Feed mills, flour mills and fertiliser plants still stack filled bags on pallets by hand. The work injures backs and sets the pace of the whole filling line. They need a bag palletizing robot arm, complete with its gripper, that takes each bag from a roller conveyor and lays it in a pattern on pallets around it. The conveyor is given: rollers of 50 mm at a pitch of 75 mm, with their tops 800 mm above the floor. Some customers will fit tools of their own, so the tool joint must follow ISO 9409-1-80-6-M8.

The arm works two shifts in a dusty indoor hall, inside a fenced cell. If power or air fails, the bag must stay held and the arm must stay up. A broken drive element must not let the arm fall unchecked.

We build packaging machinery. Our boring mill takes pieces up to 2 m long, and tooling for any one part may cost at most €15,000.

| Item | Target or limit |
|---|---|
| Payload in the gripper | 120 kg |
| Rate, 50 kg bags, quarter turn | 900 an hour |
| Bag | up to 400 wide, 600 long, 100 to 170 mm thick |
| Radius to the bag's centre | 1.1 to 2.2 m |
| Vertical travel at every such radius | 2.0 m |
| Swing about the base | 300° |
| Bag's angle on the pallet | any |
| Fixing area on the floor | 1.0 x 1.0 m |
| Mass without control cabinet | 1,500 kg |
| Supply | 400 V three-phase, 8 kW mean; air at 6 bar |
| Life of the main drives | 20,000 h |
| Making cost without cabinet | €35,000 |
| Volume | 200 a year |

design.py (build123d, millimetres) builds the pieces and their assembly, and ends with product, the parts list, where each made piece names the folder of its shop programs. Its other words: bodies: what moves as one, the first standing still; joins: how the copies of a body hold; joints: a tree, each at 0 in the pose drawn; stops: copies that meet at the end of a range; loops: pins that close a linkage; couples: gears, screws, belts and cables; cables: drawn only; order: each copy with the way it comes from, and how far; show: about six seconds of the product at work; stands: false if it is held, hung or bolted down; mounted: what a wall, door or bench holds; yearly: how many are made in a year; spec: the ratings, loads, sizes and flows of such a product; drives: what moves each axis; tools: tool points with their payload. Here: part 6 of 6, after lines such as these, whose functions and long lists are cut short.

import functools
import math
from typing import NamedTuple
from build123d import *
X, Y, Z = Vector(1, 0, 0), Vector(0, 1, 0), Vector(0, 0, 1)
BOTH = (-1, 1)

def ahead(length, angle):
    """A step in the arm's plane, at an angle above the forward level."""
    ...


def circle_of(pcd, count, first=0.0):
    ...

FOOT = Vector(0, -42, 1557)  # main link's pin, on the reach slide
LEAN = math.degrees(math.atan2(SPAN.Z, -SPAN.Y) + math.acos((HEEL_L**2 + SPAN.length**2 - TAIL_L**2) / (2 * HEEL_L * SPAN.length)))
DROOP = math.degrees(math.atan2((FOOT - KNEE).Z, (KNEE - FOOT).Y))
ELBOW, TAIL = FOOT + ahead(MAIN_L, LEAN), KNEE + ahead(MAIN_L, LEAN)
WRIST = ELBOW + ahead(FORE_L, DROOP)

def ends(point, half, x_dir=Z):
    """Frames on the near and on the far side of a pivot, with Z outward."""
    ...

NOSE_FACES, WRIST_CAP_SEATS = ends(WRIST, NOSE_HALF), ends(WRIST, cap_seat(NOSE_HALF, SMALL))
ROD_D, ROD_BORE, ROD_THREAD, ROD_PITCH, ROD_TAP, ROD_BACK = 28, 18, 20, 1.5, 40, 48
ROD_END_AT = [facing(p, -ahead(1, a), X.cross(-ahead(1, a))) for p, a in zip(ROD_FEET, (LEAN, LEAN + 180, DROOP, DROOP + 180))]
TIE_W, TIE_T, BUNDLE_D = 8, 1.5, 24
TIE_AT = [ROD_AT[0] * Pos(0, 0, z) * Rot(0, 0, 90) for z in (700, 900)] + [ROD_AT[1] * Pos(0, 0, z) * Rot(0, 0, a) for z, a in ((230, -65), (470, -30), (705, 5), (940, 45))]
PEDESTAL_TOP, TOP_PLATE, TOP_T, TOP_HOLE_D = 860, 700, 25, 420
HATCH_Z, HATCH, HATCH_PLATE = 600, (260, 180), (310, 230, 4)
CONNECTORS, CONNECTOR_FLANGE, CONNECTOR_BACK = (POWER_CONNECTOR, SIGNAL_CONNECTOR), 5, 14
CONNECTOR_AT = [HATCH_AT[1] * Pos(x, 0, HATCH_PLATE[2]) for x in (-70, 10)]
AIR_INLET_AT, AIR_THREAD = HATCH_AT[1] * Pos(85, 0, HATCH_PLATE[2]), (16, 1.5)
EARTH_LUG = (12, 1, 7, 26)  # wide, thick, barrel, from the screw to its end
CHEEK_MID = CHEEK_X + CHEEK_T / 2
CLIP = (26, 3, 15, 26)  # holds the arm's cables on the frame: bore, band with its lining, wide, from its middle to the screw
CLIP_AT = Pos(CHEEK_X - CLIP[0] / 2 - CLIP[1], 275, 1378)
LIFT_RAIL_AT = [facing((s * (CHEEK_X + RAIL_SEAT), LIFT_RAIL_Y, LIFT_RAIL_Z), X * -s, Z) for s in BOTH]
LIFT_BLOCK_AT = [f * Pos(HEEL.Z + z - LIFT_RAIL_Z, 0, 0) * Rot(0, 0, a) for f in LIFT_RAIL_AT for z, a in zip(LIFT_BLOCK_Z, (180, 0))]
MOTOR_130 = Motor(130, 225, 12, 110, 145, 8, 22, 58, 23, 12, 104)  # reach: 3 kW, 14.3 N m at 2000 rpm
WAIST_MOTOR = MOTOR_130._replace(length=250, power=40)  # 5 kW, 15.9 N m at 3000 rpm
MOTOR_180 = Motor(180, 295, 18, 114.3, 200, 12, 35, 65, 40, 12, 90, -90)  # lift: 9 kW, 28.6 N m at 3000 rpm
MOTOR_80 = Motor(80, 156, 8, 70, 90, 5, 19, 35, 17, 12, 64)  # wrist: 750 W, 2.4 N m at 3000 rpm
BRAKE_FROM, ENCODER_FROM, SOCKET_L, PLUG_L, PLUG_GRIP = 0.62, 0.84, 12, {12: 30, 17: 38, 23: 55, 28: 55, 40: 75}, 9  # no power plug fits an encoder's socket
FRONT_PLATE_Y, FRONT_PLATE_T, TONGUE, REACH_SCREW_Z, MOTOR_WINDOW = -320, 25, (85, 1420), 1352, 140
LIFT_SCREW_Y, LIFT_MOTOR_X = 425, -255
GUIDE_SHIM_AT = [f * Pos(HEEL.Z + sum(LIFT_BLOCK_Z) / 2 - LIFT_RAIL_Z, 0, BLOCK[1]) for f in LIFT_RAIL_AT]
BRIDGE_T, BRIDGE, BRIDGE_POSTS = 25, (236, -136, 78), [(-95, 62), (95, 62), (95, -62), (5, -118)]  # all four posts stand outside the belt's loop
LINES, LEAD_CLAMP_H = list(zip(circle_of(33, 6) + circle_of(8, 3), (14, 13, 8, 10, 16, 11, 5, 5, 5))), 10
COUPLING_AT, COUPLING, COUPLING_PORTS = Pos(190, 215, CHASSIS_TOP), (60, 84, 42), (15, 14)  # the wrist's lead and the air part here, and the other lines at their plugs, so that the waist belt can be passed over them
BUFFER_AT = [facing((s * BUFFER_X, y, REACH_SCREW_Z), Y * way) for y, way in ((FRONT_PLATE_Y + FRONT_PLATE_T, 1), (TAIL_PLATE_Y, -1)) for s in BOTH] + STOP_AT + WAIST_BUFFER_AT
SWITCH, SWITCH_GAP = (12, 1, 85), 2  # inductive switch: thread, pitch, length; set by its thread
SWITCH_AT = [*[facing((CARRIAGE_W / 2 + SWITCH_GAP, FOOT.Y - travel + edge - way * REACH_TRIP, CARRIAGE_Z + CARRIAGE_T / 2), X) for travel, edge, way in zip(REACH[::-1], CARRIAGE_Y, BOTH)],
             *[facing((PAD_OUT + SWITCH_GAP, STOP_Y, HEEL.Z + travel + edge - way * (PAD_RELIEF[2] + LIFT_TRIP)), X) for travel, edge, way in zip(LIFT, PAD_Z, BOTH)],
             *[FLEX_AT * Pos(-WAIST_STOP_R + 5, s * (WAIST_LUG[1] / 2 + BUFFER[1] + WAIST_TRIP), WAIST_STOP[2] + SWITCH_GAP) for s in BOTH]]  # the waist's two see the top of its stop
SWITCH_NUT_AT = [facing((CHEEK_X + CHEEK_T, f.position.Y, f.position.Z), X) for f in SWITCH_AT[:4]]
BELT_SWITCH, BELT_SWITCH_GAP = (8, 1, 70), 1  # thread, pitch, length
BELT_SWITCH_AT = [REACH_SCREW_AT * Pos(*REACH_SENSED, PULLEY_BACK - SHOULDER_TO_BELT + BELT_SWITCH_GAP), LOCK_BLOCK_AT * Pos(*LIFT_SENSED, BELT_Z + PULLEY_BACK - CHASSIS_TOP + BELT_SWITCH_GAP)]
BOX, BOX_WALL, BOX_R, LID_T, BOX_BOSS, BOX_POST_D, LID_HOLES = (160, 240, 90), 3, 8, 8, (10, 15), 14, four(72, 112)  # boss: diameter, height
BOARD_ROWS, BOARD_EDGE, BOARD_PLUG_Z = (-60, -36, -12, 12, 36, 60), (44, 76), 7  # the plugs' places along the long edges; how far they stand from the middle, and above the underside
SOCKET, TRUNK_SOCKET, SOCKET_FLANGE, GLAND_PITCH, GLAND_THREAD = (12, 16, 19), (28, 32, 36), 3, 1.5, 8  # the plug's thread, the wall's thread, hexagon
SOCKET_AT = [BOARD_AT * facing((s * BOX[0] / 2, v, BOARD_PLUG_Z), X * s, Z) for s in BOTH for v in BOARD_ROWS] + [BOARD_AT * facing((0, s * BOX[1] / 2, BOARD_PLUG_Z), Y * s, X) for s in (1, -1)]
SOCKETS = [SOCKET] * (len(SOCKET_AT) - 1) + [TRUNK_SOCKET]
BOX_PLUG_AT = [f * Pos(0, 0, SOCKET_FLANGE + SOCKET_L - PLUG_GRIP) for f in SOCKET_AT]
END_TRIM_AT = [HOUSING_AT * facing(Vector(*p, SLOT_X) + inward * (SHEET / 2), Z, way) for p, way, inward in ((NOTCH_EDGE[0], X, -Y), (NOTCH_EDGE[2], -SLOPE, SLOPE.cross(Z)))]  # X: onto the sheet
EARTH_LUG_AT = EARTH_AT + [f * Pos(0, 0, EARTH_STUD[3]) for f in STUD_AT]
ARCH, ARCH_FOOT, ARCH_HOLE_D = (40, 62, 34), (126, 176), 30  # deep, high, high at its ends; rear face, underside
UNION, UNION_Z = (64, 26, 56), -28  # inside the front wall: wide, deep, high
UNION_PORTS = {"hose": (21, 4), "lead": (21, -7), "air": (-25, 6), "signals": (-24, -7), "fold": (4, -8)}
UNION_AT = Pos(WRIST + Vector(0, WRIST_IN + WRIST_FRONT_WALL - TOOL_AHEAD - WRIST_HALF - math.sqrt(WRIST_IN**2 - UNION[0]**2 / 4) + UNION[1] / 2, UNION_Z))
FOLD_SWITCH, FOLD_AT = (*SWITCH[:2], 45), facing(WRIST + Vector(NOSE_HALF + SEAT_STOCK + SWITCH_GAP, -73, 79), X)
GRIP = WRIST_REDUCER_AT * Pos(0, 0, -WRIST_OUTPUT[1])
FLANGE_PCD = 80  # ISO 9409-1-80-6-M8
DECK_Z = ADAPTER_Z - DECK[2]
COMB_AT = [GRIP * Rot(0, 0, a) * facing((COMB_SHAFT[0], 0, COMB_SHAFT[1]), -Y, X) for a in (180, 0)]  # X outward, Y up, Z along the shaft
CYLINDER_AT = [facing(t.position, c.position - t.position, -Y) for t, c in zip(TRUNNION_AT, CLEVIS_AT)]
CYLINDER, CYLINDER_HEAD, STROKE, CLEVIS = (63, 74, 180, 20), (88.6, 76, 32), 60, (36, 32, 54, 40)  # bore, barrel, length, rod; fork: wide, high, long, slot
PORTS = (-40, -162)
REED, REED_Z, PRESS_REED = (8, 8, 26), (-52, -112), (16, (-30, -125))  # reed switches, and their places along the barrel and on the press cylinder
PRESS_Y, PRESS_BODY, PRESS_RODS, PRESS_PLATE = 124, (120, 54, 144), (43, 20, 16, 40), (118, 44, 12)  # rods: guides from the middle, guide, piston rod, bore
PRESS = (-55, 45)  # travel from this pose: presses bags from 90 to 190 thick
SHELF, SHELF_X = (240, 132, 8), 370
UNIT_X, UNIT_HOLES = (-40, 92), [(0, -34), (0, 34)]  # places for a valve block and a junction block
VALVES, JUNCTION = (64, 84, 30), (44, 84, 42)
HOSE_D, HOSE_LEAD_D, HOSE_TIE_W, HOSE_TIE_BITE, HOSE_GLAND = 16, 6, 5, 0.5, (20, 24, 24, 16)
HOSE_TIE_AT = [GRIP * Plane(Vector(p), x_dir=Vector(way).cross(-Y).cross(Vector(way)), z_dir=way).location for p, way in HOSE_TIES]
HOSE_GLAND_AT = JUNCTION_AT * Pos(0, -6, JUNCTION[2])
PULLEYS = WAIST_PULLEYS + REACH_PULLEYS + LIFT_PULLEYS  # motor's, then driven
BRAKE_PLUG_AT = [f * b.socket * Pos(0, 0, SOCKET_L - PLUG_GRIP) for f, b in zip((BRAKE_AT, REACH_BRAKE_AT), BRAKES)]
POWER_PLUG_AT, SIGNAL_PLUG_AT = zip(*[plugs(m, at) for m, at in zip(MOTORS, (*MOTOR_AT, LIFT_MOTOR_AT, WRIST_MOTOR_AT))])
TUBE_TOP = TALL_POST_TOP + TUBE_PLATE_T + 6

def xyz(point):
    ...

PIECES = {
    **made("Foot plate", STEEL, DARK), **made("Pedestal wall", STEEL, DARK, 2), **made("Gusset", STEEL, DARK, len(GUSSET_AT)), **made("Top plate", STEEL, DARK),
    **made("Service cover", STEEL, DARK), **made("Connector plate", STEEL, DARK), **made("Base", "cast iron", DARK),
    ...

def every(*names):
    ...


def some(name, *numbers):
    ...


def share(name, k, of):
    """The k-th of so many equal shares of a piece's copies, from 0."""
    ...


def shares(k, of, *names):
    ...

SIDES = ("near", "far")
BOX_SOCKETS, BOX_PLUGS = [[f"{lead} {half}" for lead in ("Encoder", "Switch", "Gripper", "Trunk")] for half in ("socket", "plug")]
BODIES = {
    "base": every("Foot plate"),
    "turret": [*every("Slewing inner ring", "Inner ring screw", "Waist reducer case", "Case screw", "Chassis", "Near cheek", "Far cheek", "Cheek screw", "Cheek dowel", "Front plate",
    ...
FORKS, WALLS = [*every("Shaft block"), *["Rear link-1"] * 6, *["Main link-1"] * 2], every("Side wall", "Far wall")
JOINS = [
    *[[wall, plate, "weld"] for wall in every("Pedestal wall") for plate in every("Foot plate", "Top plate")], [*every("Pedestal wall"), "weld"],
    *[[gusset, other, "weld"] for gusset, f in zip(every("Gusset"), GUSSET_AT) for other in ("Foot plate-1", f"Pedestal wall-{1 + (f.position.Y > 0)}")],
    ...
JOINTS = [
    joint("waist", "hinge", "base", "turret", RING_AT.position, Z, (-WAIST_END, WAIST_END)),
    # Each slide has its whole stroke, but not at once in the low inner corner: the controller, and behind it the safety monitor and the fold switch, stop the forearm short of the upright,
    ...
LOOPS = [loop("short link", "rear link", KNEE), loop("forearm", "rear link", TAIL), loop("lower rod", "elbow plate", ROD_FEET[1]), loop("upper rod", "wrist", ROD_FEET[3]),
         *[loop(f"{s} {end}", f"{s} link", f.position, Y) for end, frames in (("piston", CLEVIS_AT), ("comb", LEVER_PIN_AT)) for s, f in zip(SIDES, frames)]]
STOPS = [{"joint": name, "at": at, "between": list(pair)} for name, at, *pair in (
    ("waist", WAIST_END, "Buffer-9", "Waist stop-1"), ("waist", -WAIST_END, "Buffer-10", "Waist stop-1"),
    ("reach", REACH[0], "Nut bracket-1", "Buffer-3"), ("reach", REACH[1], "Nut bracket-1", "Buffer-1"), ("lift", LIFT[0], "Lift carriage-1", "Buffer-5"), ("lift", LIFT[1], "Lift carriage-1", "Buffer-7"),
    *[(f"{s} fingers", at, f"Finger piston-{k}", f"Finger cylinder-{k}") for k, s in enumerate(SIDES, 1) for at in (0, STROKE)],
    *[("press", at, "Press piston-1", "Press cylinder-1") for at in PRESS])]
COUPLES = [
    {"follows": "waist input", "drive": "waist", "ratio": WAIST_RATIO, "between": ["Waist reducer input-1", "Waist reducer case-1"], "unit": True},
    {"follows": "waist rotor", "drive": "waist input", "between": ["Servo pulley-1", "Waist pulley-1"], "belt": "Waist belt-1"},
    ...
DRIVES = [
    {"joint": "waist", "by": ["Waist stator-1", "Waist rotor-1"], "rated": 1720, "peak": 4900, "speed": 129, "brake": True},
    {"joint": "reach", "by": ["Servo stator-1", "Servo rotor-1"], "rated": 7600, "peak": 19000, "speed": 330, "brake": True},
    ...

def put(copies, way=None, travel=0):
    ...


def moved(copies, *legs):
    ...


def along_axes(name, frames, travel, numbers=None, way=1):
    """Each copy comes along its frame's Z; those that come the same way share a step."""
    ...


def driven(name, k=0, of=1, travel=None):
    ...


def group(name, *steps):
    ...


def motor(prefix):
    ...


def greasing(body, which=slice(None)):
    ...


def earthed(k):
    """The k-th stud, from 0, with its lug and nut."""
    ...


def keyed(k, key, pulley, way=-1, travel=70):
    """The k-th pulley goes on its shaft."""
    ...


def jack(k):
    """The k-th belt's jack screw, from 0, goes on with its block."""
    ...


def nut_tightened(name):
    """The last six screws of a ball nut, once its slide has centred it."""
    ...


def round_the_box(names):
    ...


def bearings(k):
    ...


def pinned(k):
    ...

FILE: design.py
def rod(k, tube):
    steps = [put(tube)]
    for n in (2 * k + 1, 2 * k + 2):
        out = Plane(ROD_END_AT[n - 1]).z_dir
        steps += [group(f"rod end {n}", put([f"Rod end-{n}", f"Rod end ball-{n}"]), put(f"Rod nut-{n}", -out, 45)), put(f"@rod end {n}", out, 35)]
    return steps


def toggle(k):
    """The k-th lever, crank and cylinder are joined on the bench, where the lever's sleeve is open to a torque wrench."""
    n, end = k + 1, Plane(COMB_AT[k]).z_dir
    spacers = lambda j: [put(copy, end * -s, 170) for copy, s in zip(share("Comb spacer", j, 4), BOTH)]
    near, far = share("Toggle link", k, 2)
    return group(f"toggle {n}",
                 group(f"lever {n}", put(f"Lever-{n}"), put(f"Lever bush-{n}", end, 25), put(f"Comb shaft-{n}", end, 190), put(share("Expansion sleeve", k, 2)[0], end, 190), *spacers(k),
                       put(f"Toggle sleeve-{2 * n}", end, 40)),
                 group(f"crank {n}", put(f"Crank-{n}"), put(f"Lever bush-{n + 2}", end, 25), put(f"Crank shaft-{n}", end, 80), *driven("Crank screw", k, 2), *spacers(k + 2)),
                 put(shares(k, 2, "Finger cylinder", "Finger piston")), put(f"@crank {n}", Z, 60), put(f"Toggle sleeve-{2 * n - 1}", end, 40), put(near, end, 15), put(far, -end, 15),
                 put(f"Clevis screw-{2 * n - 1}", end, 70), put(f"Clevis nut-{2 * n - 1}", -end, 15),
                 put(f"@lever {n}", -Z, 80), put(f"Clevis screw-{2 * n}", end, 70), put(f"Clevis nut-{2 * n}", -end, 15))


def comb(k):
    """The k-th comb goes on the ends of its shaft."""
    n, (_, first, second), frame = k + 1, share("Expansion sleeve", k, 2), Plane(COMB_AT[k])
    arms, end, inward = share("Swing arm", k, 2), frame.z_dir, -frame.x_dir
    return [put(arms[0], end, 40), put(arms[1], -end, 40), put(first, end, 40), put(second, -end, 40),
            put(share("Comb bar", k, 2), inward, 30), *driven("Bar screw", k, 2), put(share("Finger", k, 2), inward, 20), put(f"Bag guide-{n}", inward, 20), *driven("Finger screw", k, 2)]


UP_LINK, DOWN_ARM = ahead(1, LEAN), ahead(1, DROOP)
# The belts are endless: each is laid on with its motor slid in, and is tightened by the jack screw before the plate is clamped
# The lift belt passes round the screw's free end through the hole in the chassis; the waist belt goes on before the cable tube.
ORDER = [
    put("Foot plate-1"), put("Pedestal wall-1", Z, 50), put("Pedestal wall-2", Y, 50), put(every("Gusset"), Z, 850), put("Top plate-1", Z, 50),
    *[moved(copy, -Z * 20, -Y * 270, Z * 100) for copy in ("Earth lug-1", "Earth screw-1")],
    group("connectors", put("Connector plate-1"), put(every("Connector", "Signal connector"), Y, 25), *driven("Connector screw"), put("Air inlet-1", Y, 25), put("Inlet nut-1", -Y, 20)),
    put("@connectors", Y, 30), *driven("Hatch screw", 1, 2), *driven("Base dowel"), put("Base-1", Z, 50), *driven("Base bolt"), put("Flex disc-1", Z, 70), *driven("Flex disc screw"),
    *driven("Waist stop dowel"), put("Waist stop-1", Z, 25), *driven("Waist stop screw"),
    put(every("Waist reducer output", "Waist reducer case", "Waist reducer input"), Z, 70), put(every("Slewing outer ring", "Slewing inner ring"), Z, 150), *driven("Outer ring screw"), *greasing("base"),
    group("waist lug", put("Waist lug-1"), *along_axes("Buffer", BUFFER_AT, 20, (9, 10))),
    group("frame", put("Chassis-1"), put("@waist lug", -Z, 20), *driven("Waist lug screw"), *driven("Cheek dowel"), put(every("Near cheek", "Far cheek"), Z, 30), *driven("Cheek screw"),
          put("Front plate-1", -Y, 80), *driven("Front plate dowel"), *driven("Front plate screw")),
    put("@frame", Z, 120), *driven("Inner ring screw"), *driven("Case screw"), *driven("Output screw"), put("Service cover-1", -Y, 20), *driven("Hatch screw", 0, 2),
    put(some("Earth lug", 2, 3, 4, 5), Z, 10), put(some("Earth screw", 2, 3, 4, 5), Z, 13), put("Coupling block-1", Z, 20), *driven("Block screw", 3, 4), put("Cable clip-1", -X, 20), *driven("Clip screw"),
    put(some("Overtravel switch", 5, 6), Z, 50), put(some("Switch nut", 5, 6), Z, 50),

    put(share("Post", 1, 3), -Y, 60), put("Motor plate-2", -Y, 20), *driven("Post screw", 1, 3), put(motor("Servo"), Y, 150), *driven("Servo screw", 1, 2), *keyed(2, "Servo key-2", "Servo pulley-2"),
    moved(["Power plug-1", "Small plug-2"], X * 12, Z * 800), *jack(0), *jack(2),
    *keyed(1, "Large key-1", "Waist pulley-1", 1), put(share("Post", 0, 3) + share("Post", 2, 3), Z, 60),

    group("waist motor", put("Motor plate-1"), put(motor("Waist"), Z, 70), *driven("Servo screw", 0, 2), *keyed(0, "Servo key-1", "Servo pulley-1")),
    put("@waist motor", X, 260), *driven("Post screw", 0, 3), {**put("Waist belt-1"), "in_place": "threaded"},
    put(every("Tall post"), Z, 120), group("cable tube", put("Tube plate-1"), put("Cable tube-1", Z, 260), put("Tube grommet-1", -Z, 15), put("Lead clamp-1", Z, 15)), put("@cable tube", Z, 330), *driven("Tube screw"),

    *[moved(beam, X * -s * 5, Z * 700) for beam, s in zip(every("Rail beam"), BOTH)], *driven("Beam dowel"), *driven("Beam screw"), put(every("Reach rail"), Z, 40), *driven("Reach rail screw"), put(some("Buffer", 1, 2), Y, 25),
    group("reach spindle", put("Nut bracket-1"), put(every("Reach spindle", "Reach ball nut"), Y, 420), *driven("Nut screw", 0, 4), *greasing("reach carriage", slice(1)),
          put(every("Floating inner ring", "Floating outer ring"), Y, 55), put("Reach safety nut-1", -Y, 320), *driven("Safety nut screw", 0, 2)),
    moved("@reach spindle", Y * 150, Z * 720),
    put("Bearing housing-1", -Y, 150), *driven("Housing screw"), put(["Pair inner ring-1", "Pair outer ring-1"], -Y, 130), put("Bearing cover-1", -Y, 100), *driven("Cover screw", 0, 2),
    put("Belt switch-1", Y, 100), put("Belt switch nut-1", -Y, 60),
    put("Spindle spacer-1", -Y, 100), put("Lock nut-1", -Y, 80), *jack(1), *keyed(3, "Spindle key-1", "Spindle pulley-1"), {**put("Reach belt-1"), "in_place": "threaded"},
    group("reach carriage", put("Reach carriage-1"), put(every("Reach block"), -Z, 20), *driven("Reach block screw"), *greasing("reach carriage", slice(1, None)),
          *driven("Shaft block dowel"), put(every("Shaft block"), Z, 25), *driven("Shaft block screw"), *driven("Cap dowel", 0, 5)),
    put("@reach carriage", -Y, 480), *driven("Bracket screw"), *nut_tightened("Nut screw"), moved("Safety nut screw-3", -Y * 80, Z * 800), moved("Safety nut screw-4", -Y * 80, -X * 30, Z * 800),
    group("tail plate", put("Tail plate-1"), put(some("Buffer", 3, 4), -Y, 25)), moved("@tail plate", Y * 60, Z * 720), *driven("Tail plate dowel", travel=130), *driven("Tail plate screw"),
    put("Reach brake key-1", Plane(PULLEYS[3]).x_dir, 10), put("Reach brake hub-1", Y, 30), *driven("Set screw", 7, 8), put("Reach brake-1", Y, 30), *driven("Reach brake screw"),
    *along_axes("Brake plug", BRAKE_PLUG_AT, 12, [2]),

    *along_axes("Lift rail", LIFT_RAIL_AT, 40), *[moved(share("Lift rail screw", k, 2), X * -s * 45, Y * 300) for k, s in enumerate(BOTH)],
    put("Stop block-1", X, 30), put("Stop block-2", -X, 30), *driven("Stop dowel", 0, 2), *driven("Stop screw", 0, 2), put(some("Buffer", 5, 6), Z, 25),
    group("lift", put("Lift carriage-1"), *bearings(1), *along_axes("Guide shim", GUIDE_SHIM_AT, 10, way=-1), *along_axes("Lift block", LIFT_BLOCK_AT, 20, way=-1), *driven("Lift block screw"),
          put(every("Lift spindle", "Lift ball nut", "Lift safety nut"), Z, 480), *driven("Lift nut screw", 0, 4), *greasing("lift carriage"), put("Bridge-1", -Z, 230), put(every("Thrust ring", "Thrust sleeve"), -Z, 230),
          *driven("Thrust screw"), *greasing("turret"), put("Lock nut-2", -Z, 160), *keyed(5, "Spindle key-2", "Spindle pulley-2", travel=135), put("Brake key-1", Plane(PULLEYS[5]).x_dir, 10)),
    put("@lift", Z, 1100), moved("Bridge screw-4", Z * 166, X * 60, Y * 400), moved("Bridge screw-3", Z * 166, Y * 350), moved(some("Bridge screw", 1, 2), Z * 166, Y * 200),
    *nut_tightened("Lift nut screw"), moved("Lock block-1", X * 85, Y * 200), *driven("Lock block screw"), moved("Belt switch nut-2", X * 85, Y * 200), put("Belt switch-2", Z, 105), put("Service pin-1", Z, 155),
    put("Stop block-3", X, 30), put("Stop block-4", -X, 30), *driven("Stop dowel", 1, 2), *driven("Stop screw", 1, 2), put(some("Buffer", 7, 8), -Z, 25),
    group("lift motor", put("Lift motor plate-1"), put(motor("Lift"), Z, 70), *driven("Lift motor screw"), *keyed(4, "Large key-2", "Lift motor pulley-1")),
    moved("@lift motor", Z * 4, -X * 260), moved(some("Post screw", 9, 10), Z * 83, -Y * 120, -X * 300), put(some("Post screw", 11, 12), Z, 83), {**put("Lift belt-1"), "in_place": "threaded"},
    moved("Brake plate-1", -Z * 50, Y * 250), *driven("Brake plate screw"), moved("Brake hub-1", -Z * 36, Y * 250), *driven("Set screw", 6, 7), moved("Spindle brake-1", -Z * 36, Y * 250),
    *[moved(screw, -Z * 90, Y * 250) for screw in every("Brake screw")], *along_axes("Brake plug", BRAKE_PLUG_AT, 12, [1]),

    group("rear link", put("Rear link-1"), *[step for k in (1, 2, 3) for step in driven("Cap dowel", k, 5)]), put("@rear link", UP_LINK, 640), *pinned(1),
    group("short link", put("Short link-1"), *bearings(2), *[put(shares(k, 2, "Foot inner ring", "Foot outer ring"), X * s, 45) for k, s in enumerate(BOTH)], *greasing("short link")),
    put("@short link", ahead(1, LEAN - 70), 250), *pinned(2),
    group("main link", put("Main link-1"), *along_axes("Inner seal", ends(FOOT, 0), 50), *bearings(0), *greasing("main link"), *driven("Cap dowel", 4, 5)),
    put("@main link", UP_LINK, 560), *pinned(0),
    group("forearm", put("Forearm-1"), *bearings(3), *bearings(4), *greasing("forearm"),
          *[step for n, s in zip((1, 2), BOTH) for step in (put([f"Wrist bearing cup-{n}", f"Wrist bearing cone-{n}"], X * s, 35), put(f"Wrist seal-{n}", X * s, 15))]),
    put("@forearm", UP_LINK, 300), *pinned(3), *pinned(4),
    group("wrist motor", put(motor("Wrist")), put("Wrist key-1", -Y, 10)),
    group("wrist", put("Wrist bracket-1"), put(every("Wrist reducer case", "Tool flange", "Wrist reducer input"), -Z, 30), *driven("Wrist reducer screw"), put("Hose union-1", Z, 300), *driven("Union screw"),
          put("@wrist motor", Z, 320),
          *driven("Wrist motor screw"), put(["Small plug-4", "Wrist plug-1"], -Y, 12), put("Wrist arch-1", Z, 60), *driven("Arch screw"), put(every("Fold buffer"), Y, 15), *driven("Blanking bolt"),
          *driven("Wrist cap dowel"), put("Fold switch-1", X, 30), put("Switch nut-7", X, 25)),
    put("@wrist", -Y, 300), put("Wrist pin-1", -X, 200), *along_axes("Wrist shim", WRIST_CAP_SEATS, 45), *along_axes("Wrist cap", WRIST_CAP_SEATS, 40), *driven("Wrist pin bolt"),
    group("lower rod", *rod(0, "Lower rod-1"), put("Rod washer-1", X, 10), put("Rod lug-1", X, 10), put("Rod pin-1", -X, 65)),
    group("elbow plate", put("Elbow plate-1"), put(["Pair inner ring-2", "Pair outer ring-2"], X, 35), put("Bearing cover-2", X, 10), *driven("Cover screw", 1, 2)),
    group("upper rod", *rod(1, "Upper rod-1"), put("Rod washer-3", X, 10), put("@elbow plate", X, 10), put("Rod pin-3", -X, 65)),
    put("Rod washer-4", X, 10), put("@upper rod", X, 60), put("End washer-1", X, 20), *driven("Trunnion bolt"), put("Wrist rod pin-1", X, 60),
    put("Rod washer-2", X, 10), moved("@lower rod", X * 15, Z * 600), *driven("Lug screw"), put("Rod pin-2", X, 65),
    {**put(every("Cable tie")), "in_place": "tied"},

    group("rear side", put("Gripper side-2"), put(some("Shaft bush", 2, 3, 6, 7) + some("Trunnion bush", 2, 3), -Y, 25)),
    group("press bars", put(every("Press bar")), put(every("Yoke"), Z, 30), put(every("Press pad"), -Z, 10)), toggle(0), toggle(1),
    group("gripper", put("Gripper side-1"), put(some("Shaft bush", 1, 4, 5, 8) + some("Trunnion bush", 1, 4), Y, 25), put("@toggle 1", Y, 135), put("@toggle 2", Y, 135), put("@rear side", Y, 135),
          put("Deck-1", Z, 20), *driven("Side dowel"), *driven("Deck screw"), put("Adapter plate-1", Z, 20), *driven("Adapter screw"),
          *[put(shares(k, 2, "Press cylinder", "Press piston"), -Z, 20) for k in (0, 1)], *driven("Press screw"), put("@press bars", -Z, 30), *driven("Yoke screw"),
          *comb(0), *comb(1), put(every("Shelf"), Z, 20), *driven("Shelf screw"),
          put(every("Valve block", "Junction block"), Z, 20), put(every("Block screw")[:6], Z, 19), put("Hose gland-1", Z, 12), *driven("Flange dowel")),
    put("@gripper", -Z, 30), *driven("Flange screw"), {**put(every("Hose tie")), "in_place": "tied"},

    *along_axes("Large plug", POWER_PLUG_AT[0:3:2], 12), *along_axes("Small plug", SIGNAL_PLUG_AT, 12, (1, 3)),
    *along_axes("Overtravel switch", SWITCH_AT[:4], 90), *along_axes("Switch nut", SWITCH_NUT_AT, 70),
    group("junction box", put("Junction box-1"), *round_the_box(BOX_SOCKETS), put("Junction board-1", X, 90), *driven("Board screw")),
    put("@junction box", X, 20), *driven("Box screw"), put("Box lid-1", X, 10), *driven("Lid screw"), *round_the_box(BOX_PLUGS), put(some("Eye bolt", 3, 4), Z, 35),
    put("Rear plate-1", Y, 40), *driven("Rear plate screw"), put("Earth lug-6", Y, 10), *driven("Earth screw", 5, 6),
    put(every("Front standoff"), -Y, 60), put(every("Rear standoff"), Y, 20), put(every("Wall angle"), Z, 20), *driven("Angle screw"),
    group("far band", put("Far band-1"), put("Edge trim-1", -X, 12), *[put(trim, -Plane(f).x_dir, 12) for trim, f in zip(every("End trim"), END_TRIM_AT)]),
    *[step for k, (s, wall, band) in enumerate(zip(BOTH, WALLS, ("Near band-1", "@far band"))) for step in (
        group(f"housing {k + 1}", put(wall), put(f"Grille-{k + 1}", X * -s, 10), *earthed(k), put(band, X * -s, 10)), put(f"@housing {k + 1}", X * s, 240))],
    *[step for k, (panel, s) in enumerate(zip(every("Front panel", "Rear panel"), BOTH), 2) for step in (group(f"panel {k - 1}", put(panel), *earthed(k)), put(f"@panel {k - 1}", Y * s, 30))],
    *driven("Front screw"), *driven("Rear screw"), *driven("Side screw"), put(some("Eye bolt", 1, 2), Z, 35)]


def via(body, point, way):
    return [body, xyz(Vector(point)), xyz(Vector(way).normalized())]


def cable(d, *through, finish="black rubber"):
    return {"d": d, "finish": finish, "through": list(through)}


def plugged(body, at, d):
    return via(body, (at * Pos(0, 0, PLUG_L[d])).position, -Plane(at).z_dir)


def risen(k, start, way=-Y):
    """From the back of a connector through a hanging loop, which takes the waist's twist, and up the k-th place in the waist tube."""
    (x, y), inner = LINES[k][0], min(start.Z - HATCH_Z, 70)  # the higher it starts, the further inside the other loops it hangs
    down, up = Vector(start.X, 200 - 0.8 * inner, LOOP_Z + inner), Vector(x, y, LOOP_Z + inner)
    return [via("base", start, way), via("base", down, -Z), via("base", (down + up) / 2 - Z * (down - up).length / 2, up - down), via("base", up, Z),
            via("base", (x, y, PEDESTAL_TOP - 40), Z), via("turret", (x, y, TUBE_TOP + 6), Z)]


def line(k, start, *onward, **more):
    return cable(LINES[k][1], *risen(k, start), *onward, **more)


def earth(k, way=-1):
    """At the end of the k-th lug's barrel, running into it or, with way 1, out of it."""
    return via("turret" if k else "base", (EARTH_LUG_AT[k] * Pos(EARTH_LUG[3], 0, EARTH_LUG[2] / 2 + 0.2)).position, Plane(EARTH_LUG_AT[k]).x_dir * way)


def inlet(k, along, across=0):
    return (CONNECTOR_AT[k] * Pos(across, along, -CONNECTOR_BACK)).position


def terminal(k):
    """Into the plug on the box's k-th socket."""
    return plugged("turret", BOX_PLUG_AT[k], SOCKETS[k][0])


def socket_tail(k):
    """Inside the box, from the k-th socket to the board's plug behind it."""
    at, end = SOCKET_AT[k], k >= 2 * len(BOARD_ROWS)
    return cable(SOCKETS[k][0] // 3, *[via("turret", (at * Pos(0, 0, -z)).position, -Plane(at).z_dir) for z in (GLAND_THREAD, BOX[end] / 2 - BOARD_EDGE[end])])


def in_turret(x, y, z, way):
    return via("turret", (x, y, z), way)


def to_the_front(row):
    """Out under the far cheek and up to that row of sockets, each lead in its own lane."""
    x, y, z = SOCKET_AT[row].position.X, 262 - 14 * row, SOCKET_AT[row].position.Z
    return [in_turret(CHEEK_MID, y, 1285, X), in_turret(x, y, 1320, Z), in_turret(x, y, z - 32, Z), terminal(row)]


def to_the_rear(row):
    """Under the box and up behind it."""
    x, k = 316 + 7 * row, len(BOARD_ROWS) + row
    z = SOCKET_AT[k].position.Z
    return [in_turret(x, 385, 1362, Y), in_turret(x, 505, 1362, Y), in_turret(x, 541, 1400, Z), in_turret(x, 541, z - 50, Z), in_turret(309, 541, z - 11, (-0.7, 0, 0.7)), terminal(k)]


def from_switch(at, size, beyond=0):
    return via("turret", (at * Pos(0, 0, size[2] + beyond)).position, Plane(at).z_dir)


def coupling(out, air):
    """On top of the coupling block."""
    return via("turret", (COUPLING_AT * Pos(BOTH[out] * COUPLING_PORTS[0], BOTH[air] * COUPLING_PORTS[1], COUPLING[2])).position, Z * BOTH[out])


def backward(points):
    return [[body, point, [-v + 0.0 for v in way]] for body, point, way in points[::-1]]


def up_the_arm(k):
    """The k-th place in the bundle: through the clip, along both rods and through the wrist's arch. Its three free bows are 1250, 950 and 645 long;
    their ends are at most 1150, 865 and 500 apart, whatever the slides do."""
    u, v = circle_of(15, 4, 45)[k]
    tied = [(f * Pos((ROD_D + BUNDLE_D) / 2 + 1, 0, 0)).position + X * u + X.cross(way) * -v for f, way in zip(TIE_AT, [UP_LINK] * 2 + [DOWN_ARM] * 4)]
    ties = [via(body, p, way) for p, (body, way) in zip(tied, [("lower rod", UP_LINK)] * 2 + [("upper rod", DOWN_ARM)] * 4)]

    def bow(body, point, way):
        ahead_ = Vector(way).normalized()
        across = (X - ahead_ * ahead_.X).normalized()
        return via(body, Vector(point) + across * u + ahead_.cross(across) * v, way)

    return [*[bow("turret", CLIP_AT.position + Z * s * CLIP[2], Z) for s in BOTH], bow("turret", (200, 285, 1700), (-0.05, 0, 1)), bow("turret", (198, 285, 2000), (0.15, 0.1, 1)),
            bow("lower rod", (275, 290, 2215), (0.15, -0.6, 0.8)), bow("lower rod", (225, 110, 2225), (-0.4, -0.9, -0.1)), *ties[:2],
            bow("lower rod", ELBOW + Vector(250, 225, -15), (0.3, -0.15, 0.95)), bow("elbow plate", ELBOW + Vector(280, 90, 135), (-0.15, -1, 0.1)),
            bow("elbow plate", ELBOW + Vector(175, -130, 75), (-0.45, -0.8, -0.45)), *ties[2:],
            bow("upper rod", WRIST + Vector(190, 90, 260), (0.3, -0.35, -0.9)), bow("upper rod", WRIST + Vector(180, 0, 190), (-0.5, -0.85, 0)),
            bow("upper rod", WRIST + Vector(60, -100, 292), (-0.7, -0.55, 0.3)),
            *[bow("wrist", WRIST + Vector(0, -ARCH_FOOT[0] - ARCH[0] / 2, ARCH_FOOT[1] + z), -Z) for z in (ARCH[1] - 2, 5)]]


def port(name):
    return (UNION_AT * Pos(*UNION_PORTS[name], UNION[2])).position


def on_wrist(x, y, z, way):
    return via("wrist", WRIST + Vector(x, y, z), way)


def on_gripper(x, y, z, way):
    return via("gripper", GRIP.position + Vector(x, y, z), way)


def over_the_arch(offset):
    """Through the five ties, so far in front of the hose."""
    return [via("wrist" if k < 2 else "gripper", (f * Pos(offset, 0, s * HOSE_TIE_W / 2)).position, Plane(f).z_dir) for k, f in enumerate(HOSE_TIE_AT) for s in BOTH]


def finger_hose(k, end):
    s, tip = BOTH[k], (CYLINDER_AT[k] * Pos(CYLINDER[1] / 2 + 18, 0, PORTS[end])).position
    return cable(8, on_gripper(s * (332 + 16 * end), -27, 4, -Y), on_gripper(s * (340 + 65 * end), -112 - 14 * end, -36 - 30 * end, (s * 0.9 * end, 0, -1)), via(f"{SIDES[k]} cylinder", tip, Y))


def press_hose(k, end):
    s = BOTH[k]
    return cable(6, on_gripper(s * (306 + 11 * end), s * 27, 4, Y * s), on_gripper(s * 240, s * (115 + 15 * end), -25 - 35 * end, (-s, 0, -0.3)),
                 on_gripper(s * PRESS_BODY[0] / 2, s * PRESS_Y, DECK_Z - 14 - 84 * end, X * -s))


def finger_reed(k, end):
    s, tip = BOTH[k], (CYLINDER_AT[k] * Pos(-CYLINDER[1] / 2 - 2 - REED[0] / 2, 0, REED_Z[end])).position
    return cable(3, on_gripper(s * (350 + 7 * end), 27, 4, Y), on_gripper(s * (358 + 40 * end), 82, -32, (s * 0.5 * end, 0, -1)), via(f"{SIDES[k]} cylinder", tip, -Y))


def press_reed(k, end):
    s = BOTH[k]
    return cable(3, on_gripper(s * (304 + 6 * end), s * 27, -4, Y * s), on_gripper(s * 235, s * (126 + 12 * end), -36 - 36 * end, (-s, 0.2 * s, -0.3)),
                 on_gripper(s * (PRESS_BODY[0] + REED[0]) / 2, s * (PRESS_Y + PRESS_REED[0]), DECK_Z + PRESS_REED[1][end], X * -s))


LOOP_Z, EARTH = 430, "green plastic"
SWITCH_OUT = [from_switch(f, SWITCH) for f in SWITCH_AT]
JUNCTION_X, JUNCTION_TOP, VALVE_END = SHELF_X + UNIT_X[1], DECK_Z + SHELF[2] + JUNCTION[2], SHELF_X + UNIT_X[0] + VALVES[0] / 2
# Supply, from the cabinet through the two connectors. Its breakers and drives guard the motors against overload; its stop buttons and the
# fence's gate switch open the drives' contactors and drop all six brakes. The fence is the guard for arm and belts, as the housing's slot is open.
# Its safety monitor reads the four encoders, the two belt switches, the six overtravel switches and the fold switch; it cuts the drives in 10 ms, and the brakes bite in 50.
# Toward each end of the waist and of the slides, and toward the wrist's fold, which it works out from both slides, it allows only the speed from which the brakes stop
# within the way that is left (from full speed with the rated load 60 on the reach, 45 on the lift), down to a creep of 25 mm/s and 10 degrees a second.
# An ordinary move slows down inside that ramp, so that no zone is slow.
#   400 V from four drives: waist 13 A (peak 38), reach 9 A (peak 24), lift 24 A (peak 60), wrist 2.3 A (peak 7); one lead a motor, with earth and the 24 V 1 A brake pair.
#   24 V for the screws' own brakes, lift 2.3 A and reach 1.3 A, each on a lead of its own, with a plug at the brake. With the motors' that is 24 contacts of the power connector.
#   Earth, 6 mm2: from the connector to a lug on the pedestal, past the slewing ring to a lug on the chassis, and from the frame to each half of the housing and each panel, all on bare metal.
#   24 V 1 A, fused on the junction board: six overtravel switches and two belt switches; through the gripper lead (13 wires) the fold switch; and through the arch (12 wires) the eight reed switches,
#   in series by pairs, and four valves, one for each cylinder; the two press valves share their pair of outputs.
#   5 V 0.6 A: four encoders, each on a lead to the board, whose cell keeps their turn counts; their data go down the trunk (32 wires, from a plug at the box to the signal connector).
#   Air at 6 bar: inlet, waist tube, coupling block, arm, union, arch, junction block, valves, cylinders. Without current or air the toggles keep the fingers shut.
CABLES = [
    line(0, inlet(0, 40), plugged("turret", POWER_PLUG_AT[0], WAIST_MOTOR.power)),
    line(5, inlet(0, 14), via("turret", (80, -65, 1228), (0.9, -0.4, -0.05)), via("turret", (180, -150, 1180), (0, -1, -0.3)), plugged("turret", POWER_PLUG_AT[1], MOTOR_130.power)),
    line(4, inlet(0, -14), via("turret", (-80, -45, 1270), (-1, -0.25, 0.3)), via("turret", (-195, -50, 1292), (-1, 0.2, 0.05)), plugged("turret", POWER_PLUG_AT[2], MOTOR_180.power)),
    line(1, inlet(1, 0), via("turret", (80, 100, 1225), (0.8, 0.6, 0)), via("turret", (262, 150, 1215), (0.9, 0.4, 0)), via("turret", (300, 330, 1245), (0, 1, 0.15)), terminal(-1)),
    line(2, inlet(0, -40), via("turret", (50, 110, 1200), (0.7, 0.7, -0.1)), coupling(0, 0)),
    line(3, (AIR_INLET_AT * Pos(0, 0, -16)).position, via("turret", (15, 100, 1220), (0.5, 0.85, -0.1)), via("turret", (125, 205, 1160), (0.7, 0.4, -0.6)), coupling(0, 1)),
    cable(LINES[2][1], coupling(1, 0), *up_the_arm(2), on_wrist(-30, -180, 135, (-0.5, -0.65, -0.55)), on_wrist(-58, -236, 92, (0, -0.9, -0.4)),
          on_wrist(-28, -263, 76, (1, 0, -0.25)), plugged("wrist", POWER_PLUG_AT[3], MOTOR_80.power)),
    cable(LINES[3][1], coupling(1, 1), *up_the_arm(3), on_wrist(-14, -195, 118, (-0.15, -0.6, -0.8)), via("wrist", port("air"), -Z)),
    cable(6, *backward(to_the_front(0)), *up_the_arm(1), on_wrist(-5, -210, 154, -Y), on_wrist(-2, -246, 127, -Z), plugged("wrist", SIGNAL_PLUG_AT[3], MOTOR_80.signal)),
    cable(7, *backward([terminal(-2)]), via("turret", (300, 370, 1695), -Y), via("turret", (320, 290, 1590), -Z),
          via("turret", (312, 284, 1305), (-0.2, 0, -1)), via("turret", (272, 284, 1268), -X), *up_the_arm(0), on_wrist(-14, -205, 128, (-0.3, -0.7, -0.65)), via("wrist", port("signals"), -Z)),
    cable(4, via("wrist", (FOLD_AT * Pos(0, 0, FOLD_SWITCH[2])).position, X), on_wrist(128, -94, 74, -Y), on_wrist(95, -170, 62, (-0.25, -0.95, -0.1)),
          on_wrist(62, -228, 58, (-0.8, -0.6, 0)), on_wrist(22, -240, 54, (-0.85, 0.35, -0.3)), via("wrist", port("fold"), -Z)),
    cable(6, *backward([plugged("turret", SIGNAL_PLUG_AT[0], MOTOR_130.signal)]), in_turret(112, 28, 1292, (0, 1, -0.6)), in_turret(175, 130, 1255, (0.5, 0.85, 0)), *to_the_front(2)),
    cable(6, *backward([plugged("turret", SIGNAL_PLUG_AT[1], MOTOR_130.signal)]), in_turret(160, -120, 1135, (0.8, 0.5, 0)), in_turret(280, -88, 1200, (0.8, 0.1, 0.5)),
          in_turret(312, 100, 1295, (0, 0.9, 0.35)), *to_the_front(3)[2:]),
    cable(6, *backward([plugged("turret", SIGNAL_PLUG_AT[2], MOTOR_180.signal)]), in_turret(-356, 170, 1351, -Y), in_turret(-290, 60, 1250, (0.8, -0.1, -0.6)), in_turret(-120, 95, 1170, (1, 0.35, -0.1)),
          in_turret(90, 245, 1130, (1, 0.3, 0)), in_turret(180, 256, 1210, (0.3, 0, 1)), *to_the_front(1)),
    *[cable(4, SWITCH_OUT[k], in_turret(351 - 4 * k, SWITCH_AT[k].position.Y + 18, 1428, (0, 0.8, -0.6)), in_turret(346 - 9 * k, 120 + 180 * k, 1372, Y), *to_the_rear(4 - k)) for k in (0, 1)],
    *[cable(4, SWITCH_OUT[k], in_turret(318, 475, SWITCH_AT[k].position.Z + 35 * s, (0, 0.4, s)), in_turret(297, 542, SOCKET_AT[n].position.Z - 18 * s, Z * s), terminal(n)) for k, s, n in ((2, 1, 6), (3, -1, 11))],
    *[cable(4, SWITCH_OUT[4 + k], in_turret(-275, 45 * s, 1098 + 8 * k, (1, 0.5 - 0.6 * k, 0)), in_turret(-170, 62, 1098 + 8 * k, (1, 0.35, 0)), in_turret(60, 100, 1098 + 8 * k, X),
            in_turret(175, 125, 1110 + 10 * k, (1, 0.5, 0.4)), in_turret(228, 194 - 12 * k, 1220, (0, 0.2, 1)), *to_the_front(4 + k)) for k, s in enumerate(BOTH)],
    cable(3, *[from_switch(BELT_SWITCH_AT[0], BELT_SWITCH, beyond) for beyond in (0, FRONT_PLATE_T - 1)], in_turret(34, -279, 1284, (0.75, 0.1, -0.65)), in_turret(150, -200, 1255, (0.7, 0.7, 0)),
          in_turret(262, -90, 1255, (1, 0.2, 0)), in_turret(330, 0, 1300, (0, 1, 0.3)), *to_the_rear(2)),
    cable(3, *[from_switch(BELT_SWITCH_AT[1], BELT_SWITCH, beyond) for beyond in (0, BRIDGE_T + 4)], in_turret(76, 406, 1177, (1, -0.2, 0)), in_turret(128, 392, 1168, (1, -0.4, -0.5)),
          in_turret(200, 320, 1150, (0.7, -0.7, 0)), in_turret(270, 298, 1165, (1, 0, 0.3)), in_turret(325, 335, 1290, (0, 0.2, 1)), *to_the_rear(1)),
    *[socket_tail(k) for k in range(len(SOCKET_AT))],
    line(6, inlet(0, 27, -8), in_turret(30, 45, 1245, (0.6, 0.8, 0.2)), in_turret(125, 165, 1205, (0.6, 0.6, -0.5)), in_turret(245, 280, 1120, (0.8, 0.45, -0.2)), in_turret(310, 400, 1010, (0, 0.4, -1)),
         in_turret(220, LIFT_SCREW_Y, BRAKE_PLUG_AT[0].position.Z, -X), plugged("turret", BRAKE_PLUG_AT[0], SOCKET[0])),
    line(7, inlet(0, 27, 8), in_turret(-4, 45, 1235, Y), in_turret(40, 128, 1200, (1, 0.3, 0)), plugged("turret", BRAKE_PLUG_AT[1], SOCKET[0])),
    cable(5, via("base", inlet(0, 50), -Y), via("base", (30, 270, 740), (-0.7, 0, 0.7)), via("base", (-80, 270, 795), Z), earth(0), finish=EARTH),
    cable(LINES[8][1], *risen(8, Vector(earth(0)[1]), -X), via("turret", (25, 15, 1232), (0.8, 0.6, 0.3)), via("turret", (85, 75, 1190), (0.3, 0.6, -0.8)), via("turret", (125, 140, 1075), -Z), earth(1), finish=EARTH),
    *[cable(5, earth(2 + k, 1), via("turret", (s * 338, -112, 1110), Z), via("turret", (s * 342, -142, 1140), -Y), via("turret", (s * 352, -172, 1110), -Z),
            earth(6 + k), finish=EARTH) for k, s in enumerate(BOTH)],
    cable(5, earth(4, 1), via("turret", (205, -385, 1030), -Y), earth(8), finish=EARTH),
    cable(5, earth(5, 1), via("turret", (20, 524, 1190), Z), via("turret", (0, 531, 1211), -X), via("turret", (-20, 538, 1190), -Z), earth(9), finish=EARTH),
    cable(HOSE_D, via("wrist", port("hose"), Z), *over_the_arch(0), *[via("gripper", (HOSE_GLAND_AT * Pos(0, 0, z)).position, -Z) for z in (HOSE_GLAND[2], -GLAND_THREAD - 2)]),
    cable(HOSE_LEAD_D, via("wrist", port("lead"), Z), *over_the_arch((HOSE_D + HOSE_LEAD_D) / 2), on_gripper(14 - JUNCTION_X, -18, JUNCTION_TOP, -Z)),
    cable(12, on_gripper(-JUNCTION_X, -27, 12, -Y), on_gripper(-420, -160, -50, (0.7, -0.2, -0.7)), on_gripper(-290, -185, -85, X), on_gripper(-80, -180, -10, (1, 0, 0.15)),
          on_gripper(200, -180, -75, (1, 0, -0.1)), on_gripper(440, -150, -30, (0.7, 0.5, 0.3)), on_gripper(470, -50, -6, (-0.3, 1, 0)), on_gripper(VALVE_END, 10, -2, -X)),
    cable(10, on_gripper(JUNCTION[0] / 2 - JUNCTION_X, 10, 6, X), on_gripper(-VALVE_END, 10, 4, X)),
    *[lead(k, end) for lead in (finger_hose, press_hose, finger_reed, press_reed) for k in (0, 1) for end in (0, 1)]]

product = {
    "name": "Four-axis bag palletizing robot with finger gripper", "yearly": 200,
    "pieces": {name: entry for name, (_, entry) in PIECES.items()}, "bodies": BODIES, "joins": JOINS, "joints": JOINTS, "stops": STOPS, "loops": LOOPS, "couples": COUPLES,
    # The payload is carried in the gripper, whose own 56 kg come on top.
    "drives": DRIVES, "tools": [{"on": "Tool flange-1", "at": xyz(GRIP.position), "payload_kg": 120}], "cables": CABLES, "order": ORDER,
    "show": [{"move": {"lift": -90}, "seconds": 0.8},
             {"move": {"waist": 90, "reach": 70, "wrist turn": 90}, "seconds": 1.4},
             {"move": {"lift": 170}, "seconds": 0.9},
             {"move": {"near fingers": STROKE, "far fingers": STROKE, "press": PRESS[1]}, "seconds": 0.5},
             {"move": {"lift": -90}, "seconds": 0.9},
             {"move": {"waist": 0, "reach": 0, "wrist turn": 0}, "seconds": 1.1},
             {"move": {"lift": 0}, "seconds": 0.5},
             {"move": {"near fingers": 0, "far fingers": 0, "press": 0}, "seconds": 0.4}],
    "stands": False, "mounted": ["Foot plate-1"],
    # The mass is an estimate: 1000 kg for the robot, 270 for its pedestal and 60 for the gripper. The watts are the mean demand of 18 kW of motors.
    "spec": {"grams": 1330000, "volts": 400, "watts": 8000, "mates": [["Tool flange-1", f"PCD {FLANGE_PCD}"]]}}
